Our customers build packaging machines and need an AC servomotor for their feed axes, run from an amplifier in a cabinet.
We are an electric-motor works and want to make it ourselves.

1. Volume is 4,000 a year. Works cost should be at most 350 euro. Tooling must pay back in three years, and winding and assembly are done by hand at benches.
2. It gives 9.5 N m continuously at low speed and for short times at up to 3000 rpm, both ways, and 31 N m at peak, at lower speed. The amplifier supplies 3 x 400 V, 6.2 A continuous and 25 A peak.
3. It bolts to a thick steel machine frame: spigot 95 j6, 3 mm high, and four M8 screws on a 115 mm circle, put in from the motor's side.
4. The shaft end is 19 k6 x 40 mm, with a 6 x 6 x 32 key and an M6 centre thread. Our hubs are 30 mm long and need an axial stop at least 30 mm across.
5. A belt pulls 800 N at the middle of the shaft end, with 300 N along the shaft. The bearings must last 20,000 h at 3000 rpm.
6. Room: 135 mm wide and 350 mm behind the mounting face, both without cables, and 225 mm high with the power cable plugged in. Mass is at most 14 kg, with a point for a hoist hook.
7. The hall is at 40 °C, dusty and hosed down: IP65 with cables on. No forced air, as filters clog.
8. The amplifier reads a two-pole resolver (7 V, 7 kHz) and a PTC thermistor loop through one 12-pin M23 cable. The resolver must be replaceable on the machine.
9. Our stocked power plug has a 31.4 x 44 mm hood with two 4 mm side studs. It takes 3.6 mm pins: three phases in a row 10 mm apart, earth on the other side. Plug and cable bend need 100 mm in front of the socket. It locks by hand, earth connects first, and the cable leaves toward the shaft or the rear with the same parts.

The designer's answer:

**What the frame has room for**

Torque grows with bore squared times length, so I first choose between short and wide or long and slim. A 120 mm stator would need only about 90 mm of length. With 8.5 mm of housing a side, though, it comes to 137 mm, over the 135 allowed. I take a 100 mm stator, 130 mm long, with a 56 mm bore. The housing is then 117 mm wide.

Six poles suit this diameter. Half a pole's flux runs round behind the slots, and 7 mm of iron carries it. Four poles would need half as much iron again. That takes about 3.5 mm off the slot's depth, some 30 of its 95 mm².

**Torque from 6.2 A**

The stator has 18 slots and nine coils, three a phase. A two-layer winding would need eighteen coils, and each is wound and taped by hand. The price of nine is coil ends in three tiers, with insulation wherever phases cross.

Each coil has 40 turns of two 0.75 mm wires. I estimate 2.3 mWb a pole, so the torque constant is 1.5 x 3 pole pairs x 120 turns x 2.3 mWb x √2, less 4% for skew: about 1.7 N m/A cold. With warm magnets I expect 1.55, which gives 9.6 N m at 6.2 A. The peak of 31 N m takes about 20 A, plus something for saturation.

Heat is the harder limit. A phase has about 0.98 ohm cold and 1.4 ohm at 130 °C, so the copper loses 3 x 6.2² x 1.4 = 160 W. The outside is roughly 0.1 m². At 12 W/m²K and 60 K over the hall it sheds about 70 W, so more than half must leave through the flange into the machine frame. I want the copper at 130 °C or less in steady running, to spare the slot and phase insulation. That insulation and the sleeves round the coil ends are a laminate of PET film between aramid papers, rated for 155 °C. Plain PET film is rated for 130 °C, which an overload can pass by 20 K before the motor trips. Three thermistors in series, one on each phase, trip at 150 °C.

**Housing and stator**

The housing is extruded 6063-T6. A die-cast one would need draft: 1° over 187 mm adds 3.3 mm of wall at one end, and its die costs far more. Extrusion also gives the flutes, which add a little surface, and the corner channels for the tie bolts.

The stator sheets are 100.2 mm across (+0.06/-0.04), shrunk into a 100 H6 seat. The loosest pair has 0.138 mm of interference. Aluminium outgrows steel by 0.00115 mm per kelvin on this diameter, so that pair lets go near 140 °C. At 120 °C it still has 0.02 mm, enough for several hundred N m. The tightest pair, 0.26 mm, strains the aluminium by 0.26% on average, or 180 MPa if the stack did not yield at all, and by more where the wall is thinnest. That is over the 170 MPa at which 6063-T6 may yield. With no sheet over 100.2 mm it would be 138 MPa, so their upper limit must come down before the fit is tested.

**A rotor without cogging or backlash**

Surface magnets, 3 mm thick, sit in five rings of six. Each ring is turned 4° against the last. Five such steps make one slot pitch of 20°, so the rings' cogging cancels. One sheet with five keyways sets this on a single straight key, so one die is enough. The flux under the magnets is steady, so plain 1 mm DC01 will do and saves cost. The sheets are shrunk on the shaft. If the key alone took 31 N m, its 1 mm of exposed height over 129 mm would see about 16 MPa. A 0.5 mm glass bandage holds the magnets and leaves 0.5 mm of air.

**The belt load**

The pull acts 45.5 mm in front of the front bearing's middle, and the bearings are 216.5 mm apart. The front one therefore carries 800 x 262/216.5 = 968 N and the rear 168 N. With 300 N along the shaft and 70 N from the preload spring, the front equivalent load is 0.56 x 968 + 2 x 370 = 1,280 N. A 6205 at about 14 kN would last some 7,000 h. A 6305 at 23.4 kN lasts 34,000 h.

The 6305 is fixed by a shoulder and a circlip on each ring. The rear 6203 slides against a wave washer, because the aluminium housing grows about 0.2 mm more than the shaft over 100 K.

The front shield is sand-cast grey iron. An aluminium seat of 62 mm would open 0.06 mm against the bearing over 80 K, and the loaded ring could creep. The rear shield can be die-cast A380, as its ring is lightly loaded and meant to slide.

The shaft's own step is only 2 mm wide a side, too little for a hub. A pressed-on steel collar of 35 mm makes the stop and leaves 34.5 mm of shaft end.

Four M5 tie bolts hold shields and housing. At 4 N m each gives about 4 kN, and 16 kN at a friction of 0.1 and a 50 mm radius holds 80 N m against the peak of 31. Over 80 K, though, the aluminium outgrows each bolt by 0.19 mm and adds nearly 4 kN, which comes close to the 8.2 kN proof load of an M5 in 8.8. At 2.5 N m they would still hold 50 N m cold, so the tightening torque must come down. Their tips stop 31 mm behind the flange, so an M8 x 20 goes straight in.

**Plugs, leads and water**

A power socket standing upright would need 116 mm of housing, about 26 of socket and 100 of plug: 242 mm, too high. So the socket lies flat on a die-cast elbow. The elbow's screws sit on a 43 mm square, and its gasket opening clears the leads and earth lug either way round, so it can face the shaft or the rear.

A steel lever with two cams draws the plug's studs in on 16° ramps, and spring fingers hold it shut. The earth pin stands 2 mm ahead of the others. Housing, elbow and socket frame meet on bare metal for earthing.

Three 1.5 mm² leads rise through a window in the housing. Resolver and thermistor leads end in an 8-way connector on the rear shield. A loop runs from there to the M23 socket, which leaves the rear cover at 45°.

Both shields and the cover have 2 mm O-rings squeezed by about 21%. The flat gaskets are squeezed by 20%: FKM on the hot housing, NBR at the socket. The cover screws lie inside the O-ring, so they get sealing washers. An FKM lip seal runs on the shaft.

**Order of assembly and service**

The stator is wound and impregnated outside the housing, which drops over it at 180 °C. The bore has then grown 0.38 mm. The rear shield follows, then the rotor complete with its front shield, then the tie bolts. The resolver goes on next: direct current holds the rotor while the resolver's stator is turned to zero and clamped. The cover and the elbow with its socket close the motor. To replace the resolver, a fitter removes four M4 screws, lifts the cover and unplugs it, then undoes three clamp screws and the shaft nut. The resolver's six leads share their connector with the thermistors, so they have to be released from it or spliced. Then the zeroing is repeated.

**Check against the brief**

- Cost: not costed. Parts and bench hours must be priced against the 350 euro before release. The extruded housing and plain rotor sheets serve it.
- Tooling payback: not costed. Dies and moulds have to be quoted and spread over 12,000 motors.
- Hand work: met in layout, with nine coils and no automatic step needed.
- 9.5 N m continuous: to be tested. It depends on the machine frame taking heat, and the margin in current is small. If the torque falls short, the coils need more turns or the stack more length.
- 31 N m and 3000 rpm: to be tested. About 310 V is induced at full speed, under the 400 V supply; the drops in winding and amplifier have yet to be added.
- Machine flange and shaft end: met, with spigot 95 j6 x 3, four 9 mm holes on 115 mm and shaft 19 k6 x 40. Hub room is 34.5 mm, the stop 35 mm across.
- Bearing life: met for fatigue by calculation, 34,000 h. The life of the grease is to be tested.
- Width: met, 119 mm over the signal socket, without its cable.
- Height: met, 197 mm of the 225 with the plug locked, 185 mm with the lever down and 203 mm at the top of its swing.
- Length: met, 310 mm behind the face, or 316 mm while the lever swings on an elbow turned to the rear.
- Mass: met, 12.8 kg.
- Hoist point: met by an M8 eye. It sits near the flange, so the motor hangs tail down. The tail would drop on the fitter's hands as the spigot comes free, so a sling from the eye and another round the tail must meet at a hook above the centre of mass. That lift is to be tested before release, with the elbow facing either way.
- No forced air: met.
- IP65: to be tested, with both plugs on.
- Resolver, thermistors and M23 cable: met. The resolver can be replaced on the machine, but its leads must be freed from a shared connector and it must be zeroed again.
- Power plug: met in layout for pins, earth and both directions. Facing the shaft, the socket has about 115 mm in front of it, up to the hoist eye, against the 100 needed. Locking force is to be tested.

Besides these prices and tests, three points stay open. There is no brake, so the shaft turns freely without current. A feed axis that can sink needs a spring-applied brake on its driven shaft, where it holds even if the belt breaks; the buyer has yet to say whether any axis can. The shrink fit is also too tight at one end of its tolerance, until the sheets' limit is lowered, and near its limit, hot, at the other. There the housing's temperature at a thermistor trip has to be measured against the 140 °C. And the tie bolts' tightening torque has still to be lowered from 4 N m.

design.py (build123d, millimetres) builds the pieces and their assembly, and ends with product, the parts list, where each made piece names the folder of its shop programs. Its other words: bodies: what moves as one, the first standing still; joins: how the copies of a body hold; joints: a tree, each at 0 in the pose drawn; holds_by: the pair that keeps a setting, or hand, or load; stops: copies that meet at the end of a range; cables: drawn only; order: each copy with the way it comes from, and how far; show: about six seconds of the product at work; stands: false if it is held, hung or bolted down; mounted: what a wall, door or bench holds; in_place: wound, tied or threaded where it sits; yearly: how many are made in a year; spec: the ratings, loads, sizes and flows of such a product; drives: what moves each axis; tools: tool points with their payload; tolerances: datums, sizes and fits that matter, by piece. Part 1 of 3:

FILE: design.py
"""Self-cooled synchronous servomotor, frame 71 long: 9.5 N m, 3000 rpm, resolver, no brake.

Pieces on the shaft's axis are drawn along z, rearward from the flange face, with y up.
"""
import functools
import math

from build123d import *


LOW, HIGH = (Align.CENTER, Align.CENTER, Align.MIN), (Align.CENTER, Align.CENTER, Align.MAX)
DRAFT, CORE_DRAFT = 1.5, 2.5  # on outer faces of castings, and on cores
DIE_STOCK, SAND_STOCK = 0.5, 2.5  # machining stock
LEAD_IN = 0.5  # chamfer of seats and spigots
EDGE = 0.4  # break of cut edges that a hand meets
PLAY = 0.05  # off the diameter of a spigot in its register
CORD, CORD_GROOVE_W, CORD_GROOVE_DEPTH = 2, 2.7, 1.55  # O-rings of shields and cover
FOOT_GASKET_T, FOOT_GAP, FRAME_GASKET_T, FRAME_GAP = 2, 1.6, 1.5, 1.2  # flat gaskets, free and squeezed
PITCH = {2.5: 0.45, 3: 0.5, 4: 0.7, 5: 0.8, 6: 1, 8: 1.25}
CAP_HEAD = {2.5: (4.5, 2), 3: (5.5, 2.5), 4: (7, 3), 5: (8.5, 4)}  # ISO 4762: head, key
ISO_LIMITS = {(17, "k6"): (0.001, 0.012), (19, "k6"): (0.002, 0.015), (25, "k5"): (0.002, 0.011), (40, "H7"): (0, 0.025), (62, "H7"): (0, 0.03), (95, "j6"): (-0.009, 0.013)}  # ISO 286

# Housing
HOUSING_FRONT, HOUSING_REAR = 51, 238
FLAT, CORNER, BULGE_R = 52, 43, 58.5  # half the square, where its bevels start, the round sides
STRIP, STRIP_TOP, STRIP_FOOT = 58, 30.5, 32.5  # raised strips above and below: height, half widths
STRIP_STOCK = 0.5  # the upper strip is milled flat for the elbow's gasket
FLUTES, FLUTE_PITCH, FLUTE_R, FLUTE_DEPTH = 8, 6.6, 4, 1.3  # broad flutes; pitch in degrees
FINE_R, FINE_DEPTH, FINE_PITCH = 1.5, 0.8, 3.3
SIDE_FINES, SIDE_FINE_FIRST, TOP_FINES, TOP_FINE_FIRST = 5, 27.8, 3, 34.5
EXTRUDED_BORE, FRONT_REGISTER = 97, 98
VOID_WALL, SEAT_WALL = 3.2, 5.5  # outside the corner channels, and between them and the stator, where the shrink fit pulls
TIE_AT, TIE_D, TIE_L, TIE_HOLE, TIE_CHANNEL = 43.8, 5, 215, 5.5, 6  # the tips stand 2 out of the front ears
LEAD_WINDOW, LEAD_WINDOW_R, LEAD_WINDOW_Z = (26, 20), 6.5, 218  # under the elbow
EARTH_AT, EARTH_D, EARTH_L, EARTH_DEPTH = (14, 199), 4, 8, 7.4
EARTH_SEAT_W, EARTH_SEAT_L, EARTH_SEAT = 10, 9, STRIP - 0.3  # spot face for the lug, masked and left bare
EARTH_WASHER = (4.1, 7.6, 0.9)  # DIN 127 B

# Front shield; flange FF115 of IEC 60072
FLANGE, FLANGE_T, FLANGE_CLIP = 105, 9, 8
SPIGOT_D, SPIGOT_H, BOLT_CIRCLE, BOLT_HOLE = 95, 3, 115, 9
RECESS_MOUTH, RECESS_FOOT, RECESS_FLOOR = 80.5, 76, 10.5
HUB_D, HUB_FACE = 50.5, 4.5
NECK_D, NECK_END, EAR_FACE = 86.6, 33.5, 42
EYE_BOSS_W, EYE_BOSS_TOP, EYE_SEAT, EYE_SEAT_D, EYE_Z, EYE_TURN = 37, 52.8, 52, 22, 19.5, -30
FRONT_SPIGOT_END, FRONT_HOLLOW_D, FRONT_HOLLOW_FLOOR = 58, 86, 41
COIL_ROOM_D, COIL_ROOM_Z = 90, 50  # the hollow's mouth is turned, 3.4 clear of the coil ends
SEAL_BORE, SEAL_W, SEAL_FIT = 40, 7, 0.2
SEAL_STOP_D, BEARING_STOP_D = 37, 54

# Bearings (bore, outside, width, inner ring), circlips and spring
FRONT_BEARING, FRONT_BEARING_Z = (25, 62, 17, 36.6), 17  # 6305, fixed
REAR_BEARING, REAR_BEARING_Z = (17, 40, 12, 24.4), 236  # 6203, sliding
JOURNAL_FIT, SEAT_PLAY = 0.01, 0.02  # within k5 (rear k6), H7
BORE_CLIP_GROOVE, BORE_CLIP_T, BORE_CLIP_SLOT = 65, 2, 2.15  # DIN 472
SHAFT_CLIP_GROOVE, SHAFT_CLIP_T, SHAFT_CLIP_SLOT = 23.9, 1.2, 1.3  # DIN 471
ROTOR_CLIP_GROOVE, ROTOR_CLIP_T, ROTOR_CLIP_SLOT = 28.6, 1.5, 1.6  # DIN 471
WAVE_OD, WAVE_ID, WAVE_T, WAVE_HIGH = 39.6, 33.2, 0.5, 1.9  # 3.55 high when free
SHIM = (28, 39.8, 0.5)
FRONT_BEARING_END = FRONT_BEARING_Z + FRONT_BEARING[2]
WAVE_Z = REAR_BEARING_Z + REAR_BEARING[2]
SPRING_SEAT = WAVE_Z + WAVE_HIGH + SHIM[2]

# Stator
STATOR_D, STATOR_BORE = 100, 56
SHRINK_FIT, STATOR_BAND = 0.2, (-0.04, 0.06)  # in a seat of H6 it still grips when the thermistors trip
SHEET_T, SHEETS, STACK_FRONT = 0.5, 260, 79.5
STACK_L = SHEETS * SHEET_T
STACK_REAR = STACK_FRONT + STACK_L
SLOTS, TOOTH_W, SLOT_MOUTH, SLOT_TOP, SLOT_FLOOR = 18, 5, 2.4, 29, 43
NOTCH_W, NOTCH_FLOOR, NOTCH_ANGLE = 4, 48.5, 100  # behind a tooth; it clocks the sheets in the stacking and shrinking fixtures
SLOT_PITCH = 360 / SLOTS
COIL_SPAN = 3 * SLOT_PITCH
LINER_T, LINER_OUT, LINER_TOP, PAPER_T = 0.25, 3, SLOT_TOP + 0.2, 0.35
LINER_L = STACK_L + 2 * LINER_OUT
WEDGE_R, WEDGE_END = 0.5, LINER_TOP + 3.3  # the wedge is a cap, whose legs lap the liner by 3.3
# A coil is 80 wires, 42 mm2 over the enamel; its ends have 70 mm2 or more everywhere
TIERS = {"Outer": (43.5, 48.2, LINER_OUT, 18.5), "Middle": (35.7, 41.6, 14, 26.5), "Inner": (29.1, 35, 14, 26.5)}  # coil ends: radii, heights
BEND_W, BEND_H = 8.4, 13  # where an outer coil turns outward under the others
SPREAD = {"Outer": (5.6, 5.6), "Middle": (8, 10), "Inner": (13, 9)}  # where a leg meets its tier: degrees to each side, at the inner and the outer radius
COIL_AT = {"Outer": 40, "Middle": 80, "Inner": 120}  # middle of the first coil of U, V and W: 120 electrical degrees apart
PAPER_PLAY = 0.05  # filled by the resin
SLEEVE_R, SLEEVE_L, SLEEVE_ARC, SLEEVE_START = TIERS["Outer"][1] + PAPER_PLAY, 21, 330, 108  # between coil ends and housing; open between two coils, where the leads leave
OUTER_PAPER_R, INNER_PAPER_R = (TIERS[tier][0] - PAPER_PLAY - PAPER_T for tier in ("Outer", "Middle"))
OUTER_PAPER = [(46, 0.5, BEND_H + 0.5), (80, BEND_H + 0.5, 20)]  # tongue and wings: arc, heights
INNER_PAPER_L, INNER_PAPER_ARC, INNER_PAPER_SEAM = 13, 358, 20
CROSSING_PAD = [(SLOT_TOP, -3), (42.6, -5.2), (42.6, 5.2), (SLOT_TOP, 3)]
PTC_D, PTC_T, PTC_AT = 4, 2, {"Outer": 150, "Middle": 200, "Inner": 120}  # tied in under the tape

# Rotor
CORE_D, CORE_SEAT, CORE_FIT = 48, 30, 0.03
CORE_BORE, CORE_BAND = CORE_SEAT - 0.03, (-0.035, 0.035)  # the widest punched bore is still tight on the shaft, so the core has no backlash
GROOVE_W, GROOVE_FLOOR, CORE_KEY_H = 5, 13, 3  # one key carries the torque of all sheets
CORE_KEYWAY_W, CORE_KEYWAY_TOP, CORE_KEY_L = GROOVE_W + 0.06, GROOVE_FLOOR + CORE_KEY_H + 0.2, STACK_L - 1
CORE_SHEET_T = 1  # plain steel will do: the flux under the magnets is steady
CORE_SHEETS = round(STACK_L / CORE_SHEET_T)
CORE_HOLE, CORE_HOLE_CIRCLE = 4, 39
POLES, MAGNET_RINGS, MAGNET_T, MAGNET_ARC, MAGNET_SKEW = 6, 5, 3, 50, 4
RING_L, MAGNET_GAP = STACK_L / MAGNET_RINGS, 0.2
RING_TURNS = [(360 / POLES + MAGNET_SKEW) * (n - MAGNET_RINGS // 2) for n in range(MAGNET_RINGS)]  # each ring's sheets sit on the key by another keyway, which sets the skew
POLE_RIB_W, POLE_RIB_H = 4, 0.8  # the magnets lie between these ribs
MAGNET_L = RING_L - MAGNET_GAP
MAGNET_D = CORE_D + 2 * MAGNET_T
BANDAGE_T, END_PLATE_T = 0.5, 4
ROTOR_SHIM = (CORE_SEAT + 0.1, 42, 1)  # DIN 988; the sheets are counted to 130 +-0.5, and the shim is chosen from 0.5 to 1.5 to fill the rest

# Shaft; end of IEC 60072, key DIN 6885 A, centre hole DIN 332 D
END_D, END_L = 19, 40
KEY_W, KEY_L, KEY_DEPTH, KEY_Z = 6, 32, 3.5, -20
KEYWAY_W = KEY_W - 0.02  # P9
CENTRE_M, CENTRE_DEPTH, CENTRE_CONE = 6, 16, 9.6
SHOULDER_D, SHOULDER_L, FRONT_NECK_D, REAR_NECK_D, RESOLVER_NECK_D = 35, 6, 32, 22, 14
SPACER_Z, THREAD_PITCH, SHAFT_END = 254, 1, 288
COLLAR_D, COLLAR_FRONT, COLLAR_REAR, COLLAR_FIT, COLLAR_KEY_W, COLLAR_KEYWAY = 35, -5.5, 3, 0.03, KEY_W + 0.1, 12.3

# Resolver
RESOLVER_D, RESOLVER_L, RESOLVER_BORE, RESOLVER_GAP_D, RESOLVER_Z = 36.83, 16.1, 10, 22, 259
RESOLVER_END = RESOLVER_Z + RESOLVER_L
CLAMP_R, CLAMP_D, CLAMP_L, CLAMP_DEPTH, CLAMP_WASHER, CLAMP_FIRST = 21.8, 3, 8, 8.5, (3.2, 9, 0.8), 75
RESOLVER_HUB_END = RESOLVER_END - 0.3  # the washers bear on the stator

# Rear shield
REAR_FACE, COVER_FRONT = 255, 257.5
SLOPE_START, SLOPE_END = 244, 51  # the strips run down from this z to this height
RIB_R = 5
REAR_SPIGOT_END, REAR_RING_D, REAR_WALL, WEB_T = 231, 91, 3, 4
REAR_HUB_D, REAR_HUB_END, WEB_HOLE, TIE_BOSS = 49, 234, 30, 11
COVER_REGISTER, COVER_REGISTER_END = 93, 264.5
LEAD_HOLE, LEAD_HOLE_R, LEAD_WALL = 8, 34, 1.5
GROMMET_BORE, GROMMET_D, GROMMET_LIP = 5, 12, 1.8
SENSOR_R, SENSOR_ANGLE, SENSOR_Z = 27, 230, 265  # boss for the socket of resolver and thermistors

# Resolver cover and signal socket (M23 x 1, 12 pins)
COVER_D, COVER_RIM, COVER_END, COVER_EDGE_R, COVER_WALL = 100, 305, 310, 4, 3
COVER_FLUTES, COVER_FLUTE_PITCH, COVER_FLUTE_R, COVER_FLUTE_DEPTH, COVER_FLUTE_Z = 6, 10.8, 9, 1.2, (263.5, 297.5)
COVER_FLAT = COVER_D / 2 - COVER_FLUTE_DEPTH  # on the diagonals, behind the tie bolts
COVER_SCREW_R, COVER_SCREW_D, COVER_SCREW_L, COVER_SCREW_HOLE, COVER_SEAT, COVER_SEAT_D = 41, 4, 50, 4.5, 303, 9
COVER_WASHER = (4.1, 8, 1)
SCALLOP_AT, SCALLOP_R, SCALLOP_FLOOR = 48.5, 13, COVER_SEAT + 0.3  # the crown is cut back round each screw
PRY_X, PRY_W, PRY_H, PRY_DEPTH = 25, 8, 1.5, 1.8  # two notches at the mouth take a screwdriver's blade
SIGNAL_ANGLE, SIGNAL_Z, PAD_TOP, PAD_W, PAD_Z = 135, 284.5, 50.3, 28, (262, 298.5)
SIGNAL_FLANGE, SIGNAL_FLANGE_T, SIGNAL_D, SIGNAL_L, SIGNAL_HOLE = 26, 2.5, 23, 24.5, 17
SIGNAL_PITCH, SIGNAL_SCREW_D, SIGNAL_SCREW_L, SIGNAL_DEPTH = 19.8, 2.5, 8, 6.3
SIGNAL_RING = (19, 1.5)

# Power elbow: drawn upright, from the middle of its foot's underside
ELBOW_Z, FOOT, FOOT_T, FOOT_R = 207, 59, 5.4, 7
FOOT_PITCH, FOOT_SCREW_D, FOOT_SCREW_L, FOOT_HOLE, FOOT_DEPTH = 43, 5, 16, 5.5, 9.3
# The gasket lies in a milled pocket. Round it the foot stands on the housing, both masked and left bare, which earths the elbow
POCKET_HALF, POCKET_RIM, POCKET_R, FOOT_PAD_R = 17.3, 2, 6.5, 3.5
FOOT_WASHER, LOCK_WASHER = (5.3, 10, 1), (5.1, 8.8, 1.6)
HOOD_W, HOOD_FRONT, HOOD_H, HOOD_WALL, HOOD_EDGE_R, HOOD_DRAFT = 48.4, -15.8, 63.5, 3, 2.5, 1
HOOD_BACK = [(0, 23.4, -1), (13, 23, -1.3), (25, 21.9, -2.2), (37, 18.9, -4.2), (50, 13.9, -7.2), (HOOD_H, 8, -10.5)]  # height, back, widest place
THROAT_W, THROAT_FRONT, THROAT_WALL = 32.4, -29.4, 4.5  # the front wall is as thick as the gasket needs
SOCKET_FACE, SOCKET_H, ELBOW_FLANGE_T = -35, 42.4, 6
TUNNEL = (24, 34)

# Power socket: drawn along z, forward from the elbow's face, with y up
PLATE, PLATE_T, LUG_D, LUG_PITCH = (49, 51.4), 5.8, 8, (42.4, 45)
LUG_SCREW_D, LUG_SCREW_L, LUG_HOLE, LUG_SEAT_D = 3, 10, 3.4, 6
WAIST, WAIST_END, LIP, LIP_END = (30.6, 39.8), 18.2, (31, 47), 20.6
ROOF = 0.45  # draft of the faces that the side slides form
JAW_IN, JAW_OUT, JAW_W, JAW_TIP, JAW_TIP_R = 19.3, 22.3, 30.6, 38, 6.5
PIVOT_Z, PIVOT_D, PIVOT_HEAD, PIVOT_HEAD_T = 29.5, 4, 6, 0.8
PIVOT_HOLE, PIVOT_SINK = 3, 4.2  # the pins go through the ears and are peened flush
PIVOT_WASHER = (4.3, 9, 0.5)
# Frame and elbow meet on masked, bare faces round the gasket, which earths the frame
FRAME_BORE, FRAME_GASKET, CARRIER_FLANGE, CARRIER_FLANGE_T, RETAINER_T = (24.2, 34.8), (37.6, 46.6), (29, 39), 1.5, 1.5
GATE_RELIEF_W, GATE_RELIEF = 8, 0.8  # at both ends of the frame's pocket, for the gate scars of carrier and retainer
RIM, RIM_OPENING, RIM_END, RIM_SEAL, RIM_SEAL_T, RIM_SEAT = (28, 40.6), (18.6, 29.2), 26.3, (31, 45), 2, 22.2
RIM_STEP, RIM_STEP_Z = 0.4, 24  # it leads the plug's hood on
INSERT_WALL, SKIRT_END, CARRIER_FACE = 2.2, 24.3, 10
PINS = [(5, -10, 0), (5, 0, 0), (5, 10, 0), (-5, 6, 2)]  # U, V, W, and earth, which stands forward: it makes first and breaks last
PIN_D, PIN_TIP = 3.6, 23
PIN_PLAY, PIN_SEAT, PIN_COLLAR, PIN_BARREL, PIN_BORE, PIN_END = 0.2, 5.4, 5.4, 4, 1.8, -5  # the pins float; crimp for 1.5 mm2
LEAD_D, RETAINER_SLOT = 2.4, 2.6

# Locking lever: drawn about its pivot, z toward the thumb tab
LEVER_T, LEVER_BEND, TAB_BEND, LEVER_W, LEVER_HANG = 1.5, 3, 1.5, 37, 10
BAR_OUT, BAR_TOP, BAR_BOTTOM = 23.7, -10.7, -19.7
BEAD, BEAD_H, BEAD_Y = (14, 2), 0.6, -14.7  # it stiffens the bar; it ends clear of the bending die
TAB_W, TAB_END, TAB_R = 27, 38.6, 7
LEVER_BOSS_R, LEVER_HOLE, LEVER_BOTTOM = 6.3, 4.2, -23
LEVER_SHUT, LEVER_SWING = 100, 145.9  # locked, with the bar on top of the plug; open, with the bar on the lip
STUD_D, STUD_R, STUD_PLAY = 4, 12.2, 0.4
CAM_RAMP, CAM_PAST, CAM_DROP = 16, 4, 0.15  # the cams draw the studs in by 1.3 on an even ramp, and then go past centre
RIVETS, RIVET_D, RIVET_HEAD, RIVET_WALL = [(-13.7, 13), (-12.8, 6.5)], 2, 3, 0.3  # tubular: their flat heads leave 32.2 for the hood
CATCH_T, CATCH_EYE_R = 0.6, 4.6
FINGER_Y, FINGER_W, FINGER_GAP, FINGER_ROOT, FINGER_NOSE = -17.7, 1.2, 0.9, 15.8, (-13.3, -1.7)  # a stud lifts it 0.5

LABEL, LABEL_Z, WARNING_SIDE, WARNING_Z, LABEL_T = (49, 35), 71, 25, 106.5, 0.15
EYE_D, EYE_L, EYE_COLLAR, EYE_OUTER, EYE_INNER = 8, 13, 20, 36, 20  # DIN 580


def tan(degrees):
    return math.tan(math.radians(degrees))


def polar(r, degrees):
    return r * math.cos(math.radians(degrees)), r * math.sin(math.radians(degrees))


def corners(x, y):
    return [(x, y), (-x, y), (-x, -y), (x, -y)]


def outline(points, plane=Plane.XY):
    """A sketch through corners (u, v), or (u, v, radius) where rounded."""
    turn = sum(a[0] * b[1] - b[0] * a[1] for a, b in zip(points, points[1:] + points[:1]))
    with BuildSketch(plane) as sketch:
        Polygon(*[p[:2] for p in (points if turn > 0 else points[::-1])], align=None)
        for u, v, radius in (p for p in points if len(p) == 3):
            fillet(sketch.vertices().sort_by_distance((u, v, 0))[0], radius)
    return sketch.sketch


def turned(points):
    """A solid of revolution about z, from (radius, z) corners."""
    with BuildPart() as solid:
        revolve(outline(points, Plane.XZ), Axis.Z)
    return solid.part


def ring(bore, outside, length):
    return turned([(bore / 2, 0), (outside / 2, 0), (outside / 2, length), (bore / 2, length)])


def tapered(size, radius, start, end, draft):
    """A rounded block that has its size at z = start and narrows toward z = end."""
    with BuildPart() as block:
        with BuildSketch(Plane.XY.offset(start)):
            RectangleRounded(*size, radius)
        extrude(amount=end - start, taper=draft)
    return block.part


def grown(size, by):
    return size[0] + 2 * by, size[1] + 2 * by


def groove(r, z, way=1):
    """Corners of an O-ring groove about z on a spigot of radius r."""
    a, b = z - way * CORD_GROOVE_W / 2, z + way * CORD_GROOVE_W / 2
    return [(r, a), (r - CORD_GROOVE_DEPTH, a), (r - CORD_GROOVE_DEPTH, b), (r, b)]


def on_top(x, height, z):
    """An upright place over the axis, for pieces drawn along the shaft."""
    return Location((x, height, z), (-90, 0, 0))


TIES = corners(TIE_AT, TIE_AT)
FLANGE_HOLES = corners(*polar(BOLT_CIRCLE / 2, 45))
FOOT_HOLES = corners(FOOT_PITCH / 2, FOOT_PITCH / 2)
LUGS = corners(LUG_PITCH[0] / 2, LUG_PITCH[1] / 2)
SIGNAL_SCREWS = corners(SIGNAL_PITCH / 2, SIGNAL_PITCH / 2)
COVER_SCREWS = [polar(COVER_SCREW_R, 90 * k) for k in range(4)]
CLAMPS = [polar(CLAMP_R, CLAMP_FIRST + 120 * k) for k in range(3)]
SENSOR_BOSS = polar(SENSOR_R, SENSOR_ANGLE)
PAD = Plane((*polar(PAD_TOP, SIGNAL_ANGLE), SIGNAL_Z), x_dir=(0, 0, 1), z_dir=(*polar(1, SIGNAL_ANGLE), 0))


# ---------------------------------------------------------------- housing

def frame_outline(inset=0, round_to=0):
    """The outline that housing and shields share."""
    flat, corner, strip = FLAT - inset, CORNER - inset * tan(22.5), STRIP - inset
    quarter = [(flat, corner), (corner, flat), (STRIP_FOOT - inset, flat), (STRIP_TOP - inset, strip)]
    meet = math.sqrt((BULGE_R - inset) ** 2 - flat**2)
    with BuildSketch() as sketch:
        with BuildLine():
            ThreePointArc((flat, -meet), (BULGE_R - inset, 0), (flat, meet))
            Polyline((flat, meet), *quarter, *[(-x, y) for x, y in quarter[::-1]], (-flat, meet))
            ThreePointArc((-flat, meet), (inset - BULGE_R, 0), (-flat, -meet))
            Polyline((-flat, -meet), *[(-x, -y) for x, y in quarter], *[(x, -y) for x, y in quarter[::-1]], (flat, -meet))
        make_face()
        if round_to:
            fillet(sketch.vertices(), round_to)
    return sketch.sketch


@functools.cache
def housing_section():
    """The section as it leaves the extrusion die."""
    with BuildSketch() as channels:
        Rectangle(2 * (FLAT - VOID_WALL - FINE_DEPTH), 2 * (FLAT - VOID_WALL - FINE_DEPTH))
        chamfer(channels.vertices(), FLAT - CORNER - 1)
        Circle(STATOR_D / 2 + SEAT_WALL, mode=Mode.SUBTRACT)
        fillet(channels.vertices(), 1.5)
        with Locations(*TIES):
            Circle(TIE_CHANNEL / 2)
    with BuildSketch() as section:
        add(frame_outline(round_to=0.8))
        with Locations((0, STRIP)):
            Trapezoid(2 * STRIP_TOP - 1.2, STRIP_STOCK, 45, align=(Align.CENTER, Align.MIN))
        with Locations(*[polar(BULGE_R + FLUTE_R - FLUTE_DEPTH, side + FLUTE_PITCH * (k - (FLUTES - 1) / 2)) for side in (0, 180) for k in range(FLUTES)]):
            Circle(FLUTE_R, mode=Mode.SUBTRACT)
        over = FLAT + FINE_R - FINE_DEPTH
        with Locations(*[p for k in range(SIDE_FINES) for p in corners(over, SIDE_FINE_FIRST + k * FINE_PITCH)],
                       *[p for k in range(TOP_FINES) for p in corners(TOP_FINE_FIRST + k * FINE_PITCH, over)]):
            Circle(FINE_R, mode=Mode.SUBTRACT)
        Circle(EXTRUDED_BORE / 2, mode=Mode.SUBTRACT)
        add(channels.sketch, mode=Mode.SUBTRACT)
    return section.sketch


# From the rear: lead-in for the O-ring, stator seat H6, its shoulder, front register
HOUSING_BORE = [(STATOR_D / 2 + 0.7, HOUSING_REAR), (STATOR_D / 2, HOUSING_REAR - 1.5), (STATOR_D / 2, STACK_FRONT), (FRONT_REGISTER / 2, STACK_FRONT),
                (FRONT_REGISTER / 2, HOUSING_FRONT + 1.5), (FRONT_REGISTER / 2 + 0.7, HOUSING_FRONT)]


def make_housing():
    with BuildPart() as housing:
        extrude(Plane.XY.offset(HOUSING_FRONT) * housing_section(), HOUSING_REAR - HOUSING_FRONT)
        add(turned([(0, HOUSING_REAR), *HOUSING_BORE, (0, HOUSING_FRONT)]), mode=Mode.SUBTRACT)
        with Locations(on_top(0, STRIP, ELBOW_Z)):
            Box(2 * STRIP_FOOT, 2 * HOUSING_REAR, 2 * STRIP_STOCK, align=LOW, mode=Mode.SUBTRACT)
        with BuildSketch(Plane(on_top(0, STRIP, LEAD_WINDOW_Z))):
            RectangleRounded(*LEAD_WINDOW, LEAD_WINDOW_R)
        extrude(amount=-STRIP / 2, mode=Mode.SUBTRACT)
        with Locations(*[on_top(x, STRIP, ELBOW_Z + z) for x, z in FOOT_HOLES]):
            Cylinder(FOOT_SCREW_D / 2, FOOT_DEPTH, align=HIGH, mode=Mode.SUBTRACT)
        with BuildSketch(Plane(on_top(EARTH_AT[0] - EARTH_SEAT_L / 2, EARTH_SEAT, EARTH_AT[1]))):
            SlotCenterToCenter(EARTH_SEAT_L, EARTH_SEAT_W)
        extrude(amount=1, mode=Mode.SUBTRACT)
        with Locations(on_top(EARTH_AT[0], EARTH_SEAT, EARTH_AT[1])):
            Cylinder(EARTH_D / 2, EARTH_DEPTH, align=HIGH, mode=Mode.SUBTRACT)
    return housing.part


# ---------------------------------------------------------------- front shield

FRONT_RING_Z = HOUSING_FRONT + 3.7
FRONT_SPIGOT_R = (FRONT_REGISTER - PLAY) / 2
FRONT_SPIGOT = [(FRONT_SPIGOT_R - LEAD_IN, FRONT_SPIGOT_END), (FRONT_SPIGOT_R, FRONT_SPIGOT_END - LEAD_IN), (FRONT_SPIGOT_R, HOUSING_FRONT)]
FLANGE_SPIGOT = [(SPIGOT_D / 2 - LEAD_IN, -SPIGOT_H), (SPIGOT_D / 2, LEAD_IN - SPIGOT_H), (SPIGOT_D / 2, 0)]
FRONT_SEAT_R, REAR_SEAT_R = (FRONT_BEARING[1] + SEAT_PLAY) / 2, (REAR_BEARING[1] + SEAT_PLAY) / 2
BEARING_BORE = [(FRONT_SEAT_R + LEAD_IN, FRONT_HOLLOW_FLOOR), (FRONT_SEAT_R, FRONT_HOLLOW_FLOOR - LEAD_IN), (FRONT_SEAT_R, FRONT_BEARING_Z),
                (BEARING_STOP_D / 2, FRONT_BEARING_Z), (BEARING_STOP_D / 2, FRONT_BEARING_Z - 2.5), (SEAL_STOP_D / 2, FRONT_BEARING_Z - 2.5), (SEAL_STOP_D / 2, HUB_FACE + SEAL_W)]
COIL_ROOM = [(COIL_ROOM_D / 2, FRONT_SPIGOT_END), (COIL_ROOM_D / 2, COIL_ROOM_Z), (COIL_ROOM_D / 2 - 3.5, COIL_ROOM_Z - 3.5)]
SEAL_SEAT = [(SEAL_BORE / 2 + LEAD_IN, HUB_FACE), (SEAL_BORE / 2, HUB_FACE + 1), (SEAL_BORE / 2, HUB_FACE + SEAL_W), (SEAL_STOP_D / 2, HUB_FACE + SEAL_W)]
RECESS_EDGE = [(RECESS_MOUTH / 2 + EDGE, -SPIGOT_H), (RECESS_MOUTH / 2 - EDGE, 2 * EDGE - SPIGOT_H)]


def flange_outline():
    """At the back of the flange, where it is widest."""
    with BuildSketch() as flange:
        Rectangle(FLANGE + 0.2, FLANGE + 0.2)
        chamfer(flange.vertices(), FLANGE_CLIP)
        fillet(flange.vertices(), 3)
    return flange.sketch


@functools.cache
def front_shield_casting():
    nose, tail, waist = -SPIGOT_H - SAND_STOCK, FRONT_SPIGOT_END + SAND_STOCK, SEAL_STOP_D / 2 - SAND_STOCK
    with BuildPart() as casting:
        with BuildSketch(Plane.XY.offset(FLANGE_T)):
            add(flange_outline())
        extrude(amount=-FLANGE_T - SAND_STOCK, taper=DRAFT)
        extrude(Plane.XY.offset(EAR_FACE) * frame_outline(0, 2), HOUSING_FRONT + SAND_STOCK - EAR_FACE, taper=DRAFT)
        add(turned([(0, nose), (SPIGOT_D / 2 + SAND_STOCK - 0.2, nose), (SPIGOT_D / 2 + SAND_STOCK, 0), (SPIGOT_D / 2 + SAND_STOCK, FLANGE_T), (NECK_D / 2, FLANGE_T, 3),
                    (NECK_D / 2, NECK_END, 6), (STRIP - 0.5, EAR_FACE), (FRONT_SPIGOT_R + SAND_STOCK + 0.2, EAR_FACE + 4), (FRONT_SPIGOT_R + SAND_STOCK - 0.2, tail), (0, tail)]))
        side = EYE_BOSS_W / 2
        with BuildSketch(Plane.XY.offset(FLANGE_T)) as boss:
            add(outline([(side + 1.5, NECK_D / 3), (side, EYE_BOSS_TOP, 2.5), (-side, EYE_BOSS_TOP, 2.5), (-side - 1.5, NECK_D / 3)]))
            Circle(NECK_D / 2 - 0.1)
            fillet([v for v in boss.vertices() if NECK_D / 3 < v.Y < NECK_D / 2], 5)
        extrude(amount=EAR_FACE - FLANGE_T)
        # the ring recess round the seal hub, and the hollow for the coil ends, meet in the cored bore
        add(turned([(0, nose), (RECESS_MOUTH / 2 + 0.4, nose), (RECESS_FOOT / 2, RECESS_FLOOR, 3), (HUB_D / 2 + 0.8, RECESS_FLOOR, 2), (HUB_D / 2, HUB_FACE, 1), (waist + 1, HUB_FACE),
                    (waist, FRONT_BEARING_Z + SAND_STOCK), (FRONT_BEARING[1] / 2 - SAND_STOCK - 1, FRONT_BEARING_Z + SAND_STOCK), (FRONT_BEARING[1] / 2 - SAND_STOCK, FRONT_HOLLOW_FLOOR),
                    (FRONT_HOLLOW_D / 2 - 1, FRONT_HOLLOW_FLOOR, 7), (FRONT_HOLLOW_D / 2, tail), (0, tail)]), mode=Mode.SUBTRACT)
    return casting.part


def make_front_shield():
    out = FLANGE
    with BuildPart() as shield:
        add(front_shield_casting())
        add(turned([(0, -SPIGOT_H), *FLANGE_SPIGOT, (out, 0), (out, HOUSING_FRONT), FRONT_SPIGOT[2], *groove(FRONT_SPIGOT_R, FRONT_RING_Z), *FRONT_SPIGOT[1::-1], (0, FRONT_SPIGOT_END)]), mode=Mode.INTERSECT)
        add(turned([(0, FRONT_HOLLOW_FLOOR + 1), (BEARING_BORE[0][0], FRONT_HOLLOW_FLOOR + 1), *BEARING_BORE, *SEAL_SEAT[2::-1], (SEAL_SEAT[0][0], 0), (0, 0)]), mode=Mode.SUBTRACT)
        add(turned([(0, FRONT_SPIGOT_END), *COIL_ROOM, (0, COIL_ROOM[-1][1])]), mode=Mode.SUBTRACT)
        with Locations((0, 0, FRONT_BEARING_END)):
            Cylinder(BORE_CLIP_GROOVE / 2, BORE_CLIP_SLOT, align=LOW, mode=Mode.SUBTRACT)
        chamfer(shield.faces().filter_by(Plane.XY).filter_by_position(Axis.Z, -EDGE, EDGE)[0].outer_wire().edges(), EDGE)
        add(turned([(0, -SPIGOT_H), *RECESS_EDGE, (0, RECESS_EDGE[1][1])]), mode=Mode.SUBTRACT)
        with Locations(*FLANGE_HOLES):
            r = BOLT_HOLE / 2
            add(turned([(0, 0), (r + EDGE, 0), (r, EDGE), (r, FLANGE_T - EDGE), (r + EDGE, FLANGE_T), (0, FLANGE_T)]), mode=Mode.SUBTRACT)
        with Locations(*[(x, y, EAR_FACE - 1) for x, y in TIES]):
            Cylinder(TIE_D / 2, HOUSING_FRONT - EAR_FACE + 1, align=LOW, mode=Mode.SUBTRACT)
        with Locations(on_top(0, EYE_SEAT, EYE_Z)):
            r, deep = EYE_SEAT_D / 2, EYE_BOSS_TOP - EYE_SEAT
            add(turned([(0, 0), (r, 0), (r, deep - EDGE), (r + 2 * EDGE, deep + EDGE), (0, deep + EDGE)]), mode=Mode.SUBTRACT)
            Cylinder(EYE_D / 2, EYE_L + 2, align=HIGH, mode=Mode.SUBTRACT)
    return shield.part


# ---------------------------------------------------------------- rear shield

REAR_RING_Z, COVER_RING_Z = HOUSING_REAR - 3.7, COVER_FRONT + 3.7
REAR_SPIGOT_R, COVER_SPIGOT_R = (STATOR_D - PLAY) / 2, (COVER_REGISTER - PLAY) / 2
REAR_SPIGOT = [(REAR_SPIGOT_R - LEAD_IN, REAR_SPIGOT_END), (REAR_SPIGOT_R, REAR_SPIGOT_END + LEAD_IN), (REAR_SPIGOT_R, HOUSING_REAR)]
COVER_SPIGOT = [(COVER_SPIGOT_R - LEAD_IN, COVER_REGISTER_END), (COVER_SPIGOT_R, COVER_REGISTER_END - LEAD_IN), (COVER_SPIGOT_R, COVER_FRONT)]
REAR_SEAT = [(REAR_SEAT_R + LEAD_IN, REAR_HUB_END), (REAR_SEAT_R, REAR_HUB_END + LEAD_IN), (REAR_SEAT_R, SPRING_SEAT), (WEB_HOLE / 2, SPRING_SEAT)]
RESOLVER_SEAT_R = (RESOLVER_D + 0.03) / 2
RESOLVER_SEAT = [(RESOLVER_SEAT_R + 0.3, RESOLVER_HUB_END), (RESOLVER_SEAT_R, RESOLVER_HUB_END - 0.3), (RESOLVER_SEAT_R, RESOLVER_Z), (WEB_HOLE / 2 + 1.5, RESOLVER_Z)]
WEB_FRONT = REAR_FACE - WEB_T


def sloped(inset):
    """What stays under the two slopes at the rear of the strips."""
    run, drop = REAR_FACE - SLOPE_START, STRIP - SLOPE_END
    shift = inset * math.hypot(run, drop) / run
    high, z = SLOPE_END + 2 * drop - shift, REAR_FACE - 2 * run
    with BuildPart() as roof:
        extrude(outline([(high, z), (SLOPE_END - shift, REAR_FACE), (shift - SLOPE_END, REAR_FACE), (-high, z)], Plane.YZ), FLANGE, both=True)
    return roof.part


@functools.cache
def rear_shield_casting():
    face, hub, s, lean = HOUSING_REAR - DIE_STOCK, RESOLVER_HUB_END + DIE_STOCK, DIE_STOCK, tan(CORE_DRAFT)
    with BuildPart() as pockets:  # they keep the skirt thin
        extrude(Plane.XY.offset(face) * frame_outline(REAR_WALL - 0.4, 2), WEB_FRONT - face, taper=CORE_DRAFT)
        add(sloped(REAR_WALL - 0.4), mode=Mode.INTERSECT)
        with Locations((0, 0, face)):
            Cone(REAR_SPIGOT_R + 1, REAR_SPIGOT_R + 1 + 15 * lean, 15, align=LOW, mode=Mode.SUBTRACT)
        for x, y in TIES:
            with BuildSketch(Plane.XY.offset(face + 15)) as boss:
                with Locations((x, y)):
                    Rectangle(TIE_BOSS, TIE_BOSS)
                    with Locations((math.copysign(TIE_BOSS / 2, x), 0), (0, math.copysign(TIE_BOSS / 2, y))):
                        Rectangle(TIE_BOSS, TIE_BOSS)
                fillet(boss.vertices().sort_by_distance((0, 0, 0))[0], TIE_BOSS / 2 - 0.2)
            extrude(amount=-15, taper=CORE_DRAFT, mode=Mode.SUBTRACT)
    with BuildPart() as casting:
        extrude(Plane.XY.offset(face) * frame_outline(0, 2), REAR_FACE - face, taper=DRAFT)
        add(sloped(0), mode=Mode.INTERSECT)
        with Locations((0, STRIP - RIB_R, HOUSING_REAR + 2)):  # the rib that the cover's lug lines up with
            Cone(RIB_R - 0.2, RIB_R - 0.7, COVER_FRONT + s - HOUSING_REAR - 2, align=LOW)
        add(pockets.part, mode=Mode.SUBTRACT)
        add(turned([(0, REAR_SPIGOT_END), (REAR_SPIGOT_R + s - 0.2, REAR_SPIGOT_END), (REAR_SPIGOT_R + s + 0.1, face), (REAR_SPIGOT_R, face + 1), (REAR_SPIGOT_R, WEB_FRONT), (COVER_D / 2 + 0.5, REAR_FACE - 1),
                    (COVER_D / 2 + 0.3, COVER_FRONT + s), (COVER_SPIGOT_R + s + 0.1, COVER_FRONT + s), (COVER_SPIGOT_R + s - 0.2, COVER_REGISTER_END), (COVER_SPIGOT_R - 4, COVER_REGISTER_END),
                    (COVER_SPIGOT_R - 4.6, REAR_FACE, 1.5), (RESOLVER_SEAT_R + 4, REAR_FACE, 1.5), (RESOLVER_SEAT_R + 3, hub), (0, hub)]))
        add(turned([(0, REAR_SPIGOT_END), (REAR_RING_D / 2 + 0.5, REAR_SPIGOT_END), (REAR_RING_D / 2 - 0.4, WEB_FRONT, 1.5), (REAR_HUB_D / 2 + 0.4, WEB_FRONT, 1.5), (REAR_HUB_D / 2 - 0.4, REAR_HUB_END),
                    (REAR_BEARING[1] / 2 - s + 0.3, REAR_HUB_END), (REAR_BEARING[1] / 2 - s - 0.4, SPRING_SEAT - s), (WEB_HOLE / 2 + 0.3, SPRING_SEAT - s), (WEB_HOLE / 2, REAR_FACE - 2),
                    (WEB_HOLE / 2 + 0.4, RESOLVER_Z + s), (RESOLVER_SEAT_R - s - 0.4, RESOLVER_Z + s), (RESOLVER_SEAT_R - s + 0.3, hub), (0, hub)]), mode=Mode.SUBTRACT)
        with BuildSketch(Plane.XY.offset(WEB_FRONT + 0.5)):  # ribs from hub to ring
            with PolarLocations((REAR_HUB_D + REAR_RING_D) / 4, 8, 22.5):
                Rectangle((REAR_RING_D - REAR_HUB_D) / 2 + 4, 3.2)
        extrude(amount=-10, taper=CORE_DRAFT)
        with Locations(*[(x, y, REAR_FACE - 1) for x, y in COVER_SCREWS]):
            Cone(4.4, 3.9, COVER_REGISTER_END - REAR_FACE + 1, align=LOW)
        with Locations(*[(x, y, REAR_FACE - 1) for x, y in CLAMPS]):
            Cone(3.7, 3.2, hub - REAR_FACE + 1, align=LOW)
        with Locations((*SENSOR_BOSS, REAR_FACE - 1)):
            Cone(3.6, 3.2, SENSOR_Z - REAR_FACE + 1, align=LOW)
        with Locations(*[(x, y, face) for x, y in TIES]):
            Cone(TIE_HOLE / 2 - 0.15, TIE_HOLE / 2 - 0.85, REAR_FACE - face, align=LOW, mode=Mode.SUBTRACT)
        with Locations((*polar(LEAD_HOLE_R, SIGNAL_ANGLE), WEB_FRONT)):
            Cone(GROMMET_D / 2 + 1.4, GROMMET_D / 2 + 1, WEB_T - LEAD_WALL, align=LOW, mode=Mode.SUBTRACT)
            Cylinder(LEAD_HOLE / 2, WEB_T, align=LOW, mode=Mode.SUBTRACT)
    return casting.part


def make_rear_shield():
    out = FLANGE
    with BuildPart() as shield:
        add(rear_shield_casting())
        add(turned([(0, REAR_SPIGOT_END), *REAR_SPIGOT[:2], *groove(REAR_SPIGOT_R, REAR_RING_Z), REAR_SPIGOT[2], (out, HOUSING_REAR), (out, COVER_FRONT), COVER_SPIGOT[2],
                    *groove(COVER_SPIGOT_R, COVER_RING_Z), *COVER_SPIGOT[1::-1], (COVER_SPIGOT[0][0], RESOLVER_HUB_END), (0, RESOLVER_HUB_END)]), mode=Mode.INTERSECT)
        add(turned([(0, REAR_HUB_END), *REAR_SEAT, (0, SPRING_SEAT)]), mode=Mode.SUBTRACT)
        add(turned([(0, RESOLVER_HUB_END), *RESOLVER_SEAT, (0, RESOLVER_Z)]), mode=Mode.SUBTRACT)
        with Locations(*[(x, y, REAR_FACE) for x, y in TIES]):
            Cylinder(TIE_HOLE / 2, REAR_FACE - HOUSING_REAR, align=HIGH, mode=Mode.SUBTRACT)
        with Locations(*[(x, y, COVER_REGISTER_END) for x, y in COVER_SCREWS]):
            Cylinder(COVER_SCREW_D / 2, COVER_REGISTER_END - WEB_FRONT + 1, align=HIGH, mode=Mode.SUBTRACT)
        with Locations(*[(x, y, RESOLVER_HUB_END) for x, y in CLAMPS], (*SENSOR_BOSS, SENSOR_Z)):
            Cylinder(CLAMP_D / 2, CLAMP_DEPTH, align=HIGH, mode=Mode.SUBTRACT)
    return shield.part


# ---------------------------------------------------------------- resolver cover

COVER_BORE = [(COVER_REGISTER / 2 + 0.6, COVER_FRONT), (COVER_REGISTER / 2, COVER_FRONT + 1.3), (COVER_REGISTER / 2, COVER_REGISTER_END + 1), (COVER_REGISTER / 2 - 1.5, COVER_REGISTER_END + 2)]


def cup(mouth_r, rim_r, rim_z, crown_z, edge_r):
    with BuildPart() as solid:
        with BuildSketch(Plane.XZ) as half:
            with BuildLine():
                Polyline((0, crown_z), (0, COVER_FRONT), (mouth_r, COVER_FRONT), (rim_r, rim_z))
                TangentArc((0, crown_z), (rim_r, rim_z), tangent=(1, 0))
            make_face()
            fillet(half.vertices().sort_by_distance((rim_r, rim_z, 0))[0], edge_r)
        revolve(axis=Axis.Z)
    return solid.part


def scallop(wall):
    r = SCALLOP_R + wall
    return turned([(0, 0), (r, 0, 1 + wall), (r + 1.5, 8), (0, 8)])

@functools.cache
def cover_casting():
    r, inner = COVER_D / 2, COVER_REGISTER / 2 - DIE_STOCK
    with BuildPart() as room:
        add(cup(inner + 0.1, inner - 1.1, COVER_RIM - COVER_WALL + 0.8, COVER_END - COVER_WALL, 1.5))
        with Locations(*[(*polar(SCALLOP_AT, 90 * k), COVER_SEAT - COVER_WALL) for k in range(4)]):  # the wall follows the scallops
            add(scallop(COVER_WALL), mode=Mode.SUBTRACT)
        with Locations(*[PAD.from_local_coords((COVER_REGISTER_END + 3 - SIGNAL_Z, side * SIGNAL_PITCH / 2, -6)) for side in (-1, 1)]):  # for the socket's screws
            Cone(2.8, 3.8, COVER_RIM - COVER_REGISTER_END - 3, align=LOW, mode=Mode.SUBTRACT)
    with BuildPart() as lug:
        extrude(outline([(RIB_R + 0.3, r - 3), (RIB_R - 0.2, STRIP - 0.5, RIB_R - 0.3), (0.2 - RIB_R, STRIP - 0.5, RIB_R - 0.3), (-RIB_R - 0.3, r - 3)], Plane.XY.offset(COVER_FRONT)), 12)
        add(turned([(0, COVER_FRONT), (STRIP + 1, COVER_FRONT), (STRIP + 1, COVER_FRONT + 3), (r - 3, COVER_FRONT + 11), (0, COVER_FRONT + 11)]), mode=Mode.INTERSECT)
    with BuildPart() as notches:
        with Locations((PRY_X, r, COVER_FRONT), (-PRY_X, -r, COVER_FRONT)):
            Box(PRY_W, r, PRY_H, align=LOW)
        with Locations((0, 0, COVER_FRONT)):
            Cylinder(r - PRY_DEPTH, PRY_H, align=LOW, mode=Mode.SUBTRACT)
    with BuildPart() as casting:
        add(cup(r, r, COVER_RIM, COVER_END, COVER_EDGE_R))
        add(notches.part, mode=Mode.SUBTRACT)
        with Locations(*[(*polar(SCALLOP_AT, 90 * k), SCALLOP_FLOOR) for k in range(4)]):
            add(scallop(0), mode=Mode.SUBTRACT)
        with BuildSketch(Plane.XY.offset(COVER_FLUTE_Z[0])):
            with Locations(*[polar(r + COVER_FLUTE_R - COVER_FLUTE_DEPTH, 90 * side + COVER_FLUTE_PITCH * (k - (COVER_FLUTES - 1) / 2)) for side in range(4) for k in range(COVER_FLUTES)]):
                Circle(COVER_FLUTE_R)
            with PolarLocations(COVER_FLAT + 1, 4, 45):
                Rectangle(2, PAD_W)
        extrude(amount=COVER_FLUTE_Z[1] - COVER_FLUTE_Z[0], mode=Mode.SUBTRACT)
        add(lug.part)
        with BuildSketch(PAD.offset(DIE_STOCK)):
            with Locations((sum(PAD_Z) / 2 - SIGNAL_Z, 0)):
                Rectangle(PAD_Z[1] - PAD_Z[0], PAD_W)
        extrude(amount=-7, taper=-CORE_DRAFT)
        add(room.part, mode=Mode.SUBTRACT)
    return casting.part


def make_resolver_cover():
    with BuildPart() as cover:
        add(cover_casting())
        add(turned([(0, COVER_FRONT), *COVER_BORE, (0, COVER_BORE[-1][1])]), mode=Mode.SUBTRACT)
        with Locations(*[(x, y, COVER_SEAT) for x, y in COVER_SCREWS]):
            Cylinder(COVER_SEAT_D / 2, 8, align=LOW, mode=Mode.SUBTRACT)
            Cylinder(COVER_SCREW_HOLE / 2, 8, align=HIGH, mode=Mode.SUBTRACT)
        with Locations(PAD):
            Box(60, 60, 3, align=LOW, mode=Mode.SUBTRACT)
            Cylinder(SIGNAL_HOLE / 2, 12, align=HIGH, mode=Mode.SUBTRACT)
            with Locations(*SIGNAL_SCREWS):
                Cylinder(SIGNAL_SCREW_D / 2, SIGNAL_DEPTH, align=HIGH, mode=Mode.SUBTRACT)
    return cover.part


# ---------------------------------------------------------------- shaft and rotor

SEAT_FRONT, ROTOR_CLIP_Z = STACK_FRONT - END_PLATE_T, STACK_REAR + END_PLATE_T + ROTOR_SHIM[2]
SEAT_END, GROOVE_Z = ROTOR_CLIP_Z + 5.5, STACK_FRONT - 1
END_R, FRONT_JOURNAL_R, REAR_JOURNAL_R = ((d + JOURNAL_FIT) / 2 for d in (END_D, FRONT_BEARING[0], REAR_BEARING[0]))
CORE_SEAT_R, RESOLVER_PIN_R = (CORE_SEAT + CORE_FIT) / 2, (RESOLVER_BORE - 0.02) / 2
SHAFT_FRONT = [(END_R - 0.8, -END_L), (END_R, 0.8 - END_L), (END_R, 0), (FRONT_JOURNAL_R - 1, 0), (FRONT_JOURNAL_R, 2.5), (FRONT_JOURNAL_R, FRONT_BEARING_END), (FRONT_NECK_D / 2 - 0.3, FRONT_BEARING_END),
               (FRONT_NECK_D / 2, FRONT_BEARING_END + 0.3), (FRONT_NECK_D / 2, SEAT_FRONT - SHOULDER_L - (SHOULDER_D - FRONT_NECK_D) / 2), (SHOULDER_D / 2, SEAT_FRONT - SHOULDER_L)]
SHAFT_REAR = [(RESOLVER_PIN_R - 0.6, SHAFT_END), (RESOLVER_PIN_R, SHAFT_END - 0.6), (RESOLVER_PIN_R, SPACER_Z), (RESOLVER_NECK_D / 2, SPACER_Z), (RESOLVER_NECK_D / 2, WAVE_Z + 2),
              (REAR_JOURNAL_R - LEAD_IN, WAVE_Z + 2), (REAR_JOURNAL_R, WAVE_Z + 1), (REAR_JOURNAL_R, REAR_BEARING_Z), (REAR_NECK_D / 2, REAR_BEARING_Z), (REAR_NECK_D / 2, SEAT_END),
              (CORE_SEAT_R - LEAD_IN, SEAT_END), (CORE_SEAT_R, SEAT_END - 1.5), (CORE_SEAT_R, SEAT_FRONT), (SHOULDER_D / 2, SEAT_FRONT)]
CENTRE_HOLE = [(CENTRE_CONE / 2, -END_L), (CENTRE_M / 2, (CENTRE_CONE - CENTRE_M) / 2 / tan(30) - END_L), (CENTRE_M / 2, CENTRE_DEPTH - END_L)]
THREAD_START = RESOLVER_END - 1
REAR_CENTRE_D = 4  # for the tailstock


def make_shaft():
    with BuildPart() as shaft:
        add(turned([(0, CENTRE_DEPTH - END_L), *CENTRE_HOLE[::-1], *SHAFT_FRONT, *SHAFT_REAR[::-1], (REAR_CENTRE_D / 2, SHAFT_END), (0, SHAFT_END - REAR_CENTRE_D / 2 / tan(30))]))
        with Locations((0, 0, FRONT_BEARING_Z - SHAFT_CLIP_SLOT)):
            add(ring(SHAFT_CLIP_GROOVE, SHOULDER_D, SHAFT_CLIP_SLOT), mode=Mode.SUBTRACT)
        with BuildSketch(Plane(on_top(0, END_D / 2 - KEY_DEPTH, KEY_Z))):
            SlotOverall(KEY_L, KEYWAY_W, rotation=90)
        extrude(amount=KEY_W, mode=Mode.SUBTRACT)
        with Locations((0, 0, ROTOR_CLIP_Z)):
            add(ring(ROTOR_CLIP_GROOVE, SHOULDER_D, ROTOR_CLIP_SLOT), mode=Mode.SUBTRACT)
        with BuildSketch(Plane(on_top(0, GROOVE_FLOOR, (GROOVE_Z + SEAT_END) / 2))):
            SlotCenterToCenter(SEAT_END - GROOVE_Z, GROOVE_W, rotation=90)
        extrude(amount=GROOVE_W, mode=Mode.SUBTRACT)
    return shaft.part


COLLAR_BORE_R, COLLAR_RECESS_R = END_R - COLLAR_FIT / 2, FRONT_BEARING[0] / 2 + 0.3
COLLAR_OUT = [(COLLAR_D / 2 - 0.3, COLLAR_REAR), (COLLAR_D / 2, COLLAR_REAR - 0.3), (COLLAR_D / 2, COLLAR_FRONT + 0.3), (COLLAR_D / 2 - 0.3, COLLAR_FRONT)]
COLLAR_IN = [(COLLAR_RECESS_R, COLLAR_REAR), (COLLAR_RECESS_R, 0), (COLLAR_BORE_R + 0.3, 0), (COLLAR_BORE_R, -0.3), (COLLAR_BORE_R, COLLAR_FRONT)]


def make_collar():
    with BuildPart() as collar:
        add(turned(COLLAR_OUT + COLLAR_IN[::-1]))
        with Locations((0, COLLAR_KEYWAY / 2, 0)):
            Box(COLLAR_KEY_W, COLLAR_KEYWAY, 2 * COLLAR_D, mode=Mode.SUBTRACT)
    return collar.part


def chamfered_ring(bore, outside, length, edge):
    a, b = bore / 2, outside / 2
    return turned([(a + edge, 0), (b - edge, 0), (b, edge), (b, length - edge), (b - edge, length), (a + edge, length), (a, length - edge), (a, edge)])


END_PLATE = (CORE_SEAT, MAGNET_D, END_PLATE_T, 0.3)  # bore, outside, length, edge
SPACER = (RESOLVER_BORE + 0.1, RESOLVER_NECK_D, RESOLVER_Z - SPACER_Z, 0.3)


def make_rotor_end_plate():
    return chamfered_ring(*END_PLATE)


def make_resolver_spacer():
    return chamfered_ring(*SPACER)


def make_rotor_lamination():
    with BuildPart() as sheet:
        with BuildSketch():
            Circle(CORE_D / 2)
            with PolarLocations(CORE_D / 2, POLES, 180 / POLES):
                Rectangle(2 * POLE_RIB_H, POLE_RIB_W)
            Circle(CORE_BORE / 2, mode=Mode.SUBTRACT)
            with Locations(*[Rot(0, 0, -turn) for turn in RING_TURNS]):
                Rectangle(CORE_KEYWAY_W, CORE_KEYWAY_TOP, align=(Align.CENTER, Align.MIN), mode=Mode.SUBTRACT)
            with PolarLocations(CORE_HOLE_CIRCLE / 2, POLES):  # under the poles' middles; the stacking pins pass here
                Circle(CORE_HOLE / 2, mode=Mode.SUBTRACT)
        extrude(amount=CORE_SHEET_T)
    return sheet.part


def make_rotor_key():
    with BuildPart() as key:
        Box(GROOVE_W, CORE_KEY_H, CORE_KEY_L, align=LOW)
    return key.part


def make_magnet():
    with BuildPart() as magnet:
        revolve(outline([(CORE_D / 2, 0), (MAGNET_D / 2, 0), (MAGNET_D / 2, MAGNET_L), (CORE_D / 2, MAGNET_L)], Plane.XZ.rotated((0, 0, -MAGNET_ARC / 2))), Axis.Z, MAGNET_ARC)
    return magnet.part


def make_bandage():
    return ring(MAGNET_D, MAGNET_D + 2 * BANDAGE_T, STACK_L + 2 * END_PLATE_T - 1)


# ---------------------------------------------------------------- stator

def slot_half_width(x, inset=0):
    return x * tan(SLOT_PITCH / 2) - (TOOTH_W / 2 + inset) / math.cos(math.radians(SLOT_PITCH / 2))


def slot_shape(top, inset=0):
    """A slot on the x axis, between parallel teeth, with a round floor."""
    along_x, across = polar(SLOT_R - inset, 90 + SLOT_PITCH / 2)
    x = SLOT_FLOOR - SLOT_R + along_x
    with BuildSketch() as slot:
        with BuildLine():
            Polyline((x, across), (top, slot_half_width(top, inset)), (top, -slot_half_width(top, inset)), (x, -across))
            ThreePointArc((x, -across), (SLOT_FLOOR - inset, 0), (x, across))
        make_face()
    return slot.sketch


SLOT_R = slot_half_width(SLOT_FLOOR) / tan(45 + SLOT_PITCH / 4)
SLOT_ANGLES = [SLOT_PITCH * (k + 0.5) for k in range(SLOTS)]


def make_stator_lamination():
    with BuildPart() as sheet:
        with BuildSketch():
            Circle((STATOR_D + SHRINK_FIT) / 2)
            Circle(STATOR_BORE / 2, mode=Mode.SUBTRACT)
            with PolarLocations(0, SLOTS, SLOT_ANGLES[0]):
                add(slot_shape(SLOT_TOP), mode=Mode.SUBTRACT)
            with PolarLocations(STATOR_BORE / 2, SLOTS, SLOT_ANGLES[0]):
                Rectangle(4, SLOT_MOUTH, mode=Mode.SUBTRACT)
            with PolarLocations(NOTCH_FLOOR + 2, 1, NOTCH_ANGLE):
                Rectangle(4, NOTCH_W, mode=Mode.SUBTRACT)
        extrude(amount=SHEET_T)
    return sheet.part


def make_slot_liner():
    with BuildPart() as liner:
        with BuildSketch():
            add(slot_shape(LINER_TOP))
            add(slot_shape(SLOT_TOP, LINER_T), mode=Mode.SUBTRACT)
        extrude(amount=LINER_L)
    return liner.part


def wedge_shape(inset):
    """The top of a lined slot, as far as the wedge's legs reach."""
    top, r = SLOT_TOP + inset, WEDGE_R + PAPER_T - inset
    near, far = (slot_half_width(x, LINER_T + inset) for x in (top, WEDGE_END))
    return outline([(WEDGE_END, far), (top, near, r), (top, -near, r), (WEDGE_END, -far)])


def make_slot_wedge():
    with BuildPart() as wedge:
        with BuildSketch():
            add(wedge_shape(0))
            add(wedge_shape(PAPER_T), mode=Mode.SUBTRACT)
        extrude(amount=LINER_L)
    return wedge.part


def band(r0, r1, h0, h1, arc, start=0):
    """A part of a ring about z."""
    with BuildPart() as solid:
        revolve(outline([(r0, h0), (r1, h0), (r1, h1), (r0, h1)], Plane.XZ.rotated((0, 0, start))), Axis.Z, arc)
    return solid.part


def make_coil_sleeve():
    return band(SLEEVE_R, SLEEVE_R + PAPER_T, 0, SLEEVE_L, SLEEVE_ARC)


def make_outer_separator():
    """It lines the end of an outer coil, where the other two phases pass."""
    with BuildPart() as paper:
        for arc, h0, h1 in OUTER_PAPER:
            add(band(OUTER_PAPER_R, OUTER_PAPER_R + PAPER_T, h0, h1, arc, -arc / 2))
    return paper.part


def make_inner_separator():
    """It stands between the middle and the inner tier."""
    return band(INNER_PAPER_R, INNER_PAPER_R + PAPER_T, 0, INNER_PAPER_L, INNER_PAPER_ARC)


def make_crossing_pad():
    """It lies on the bend of an outer coil, where another phase crosses over."""
    with BuildPart() as pad:
        extrude(outline(CROSSING_PAD), PAPER_T)
    return pad.part
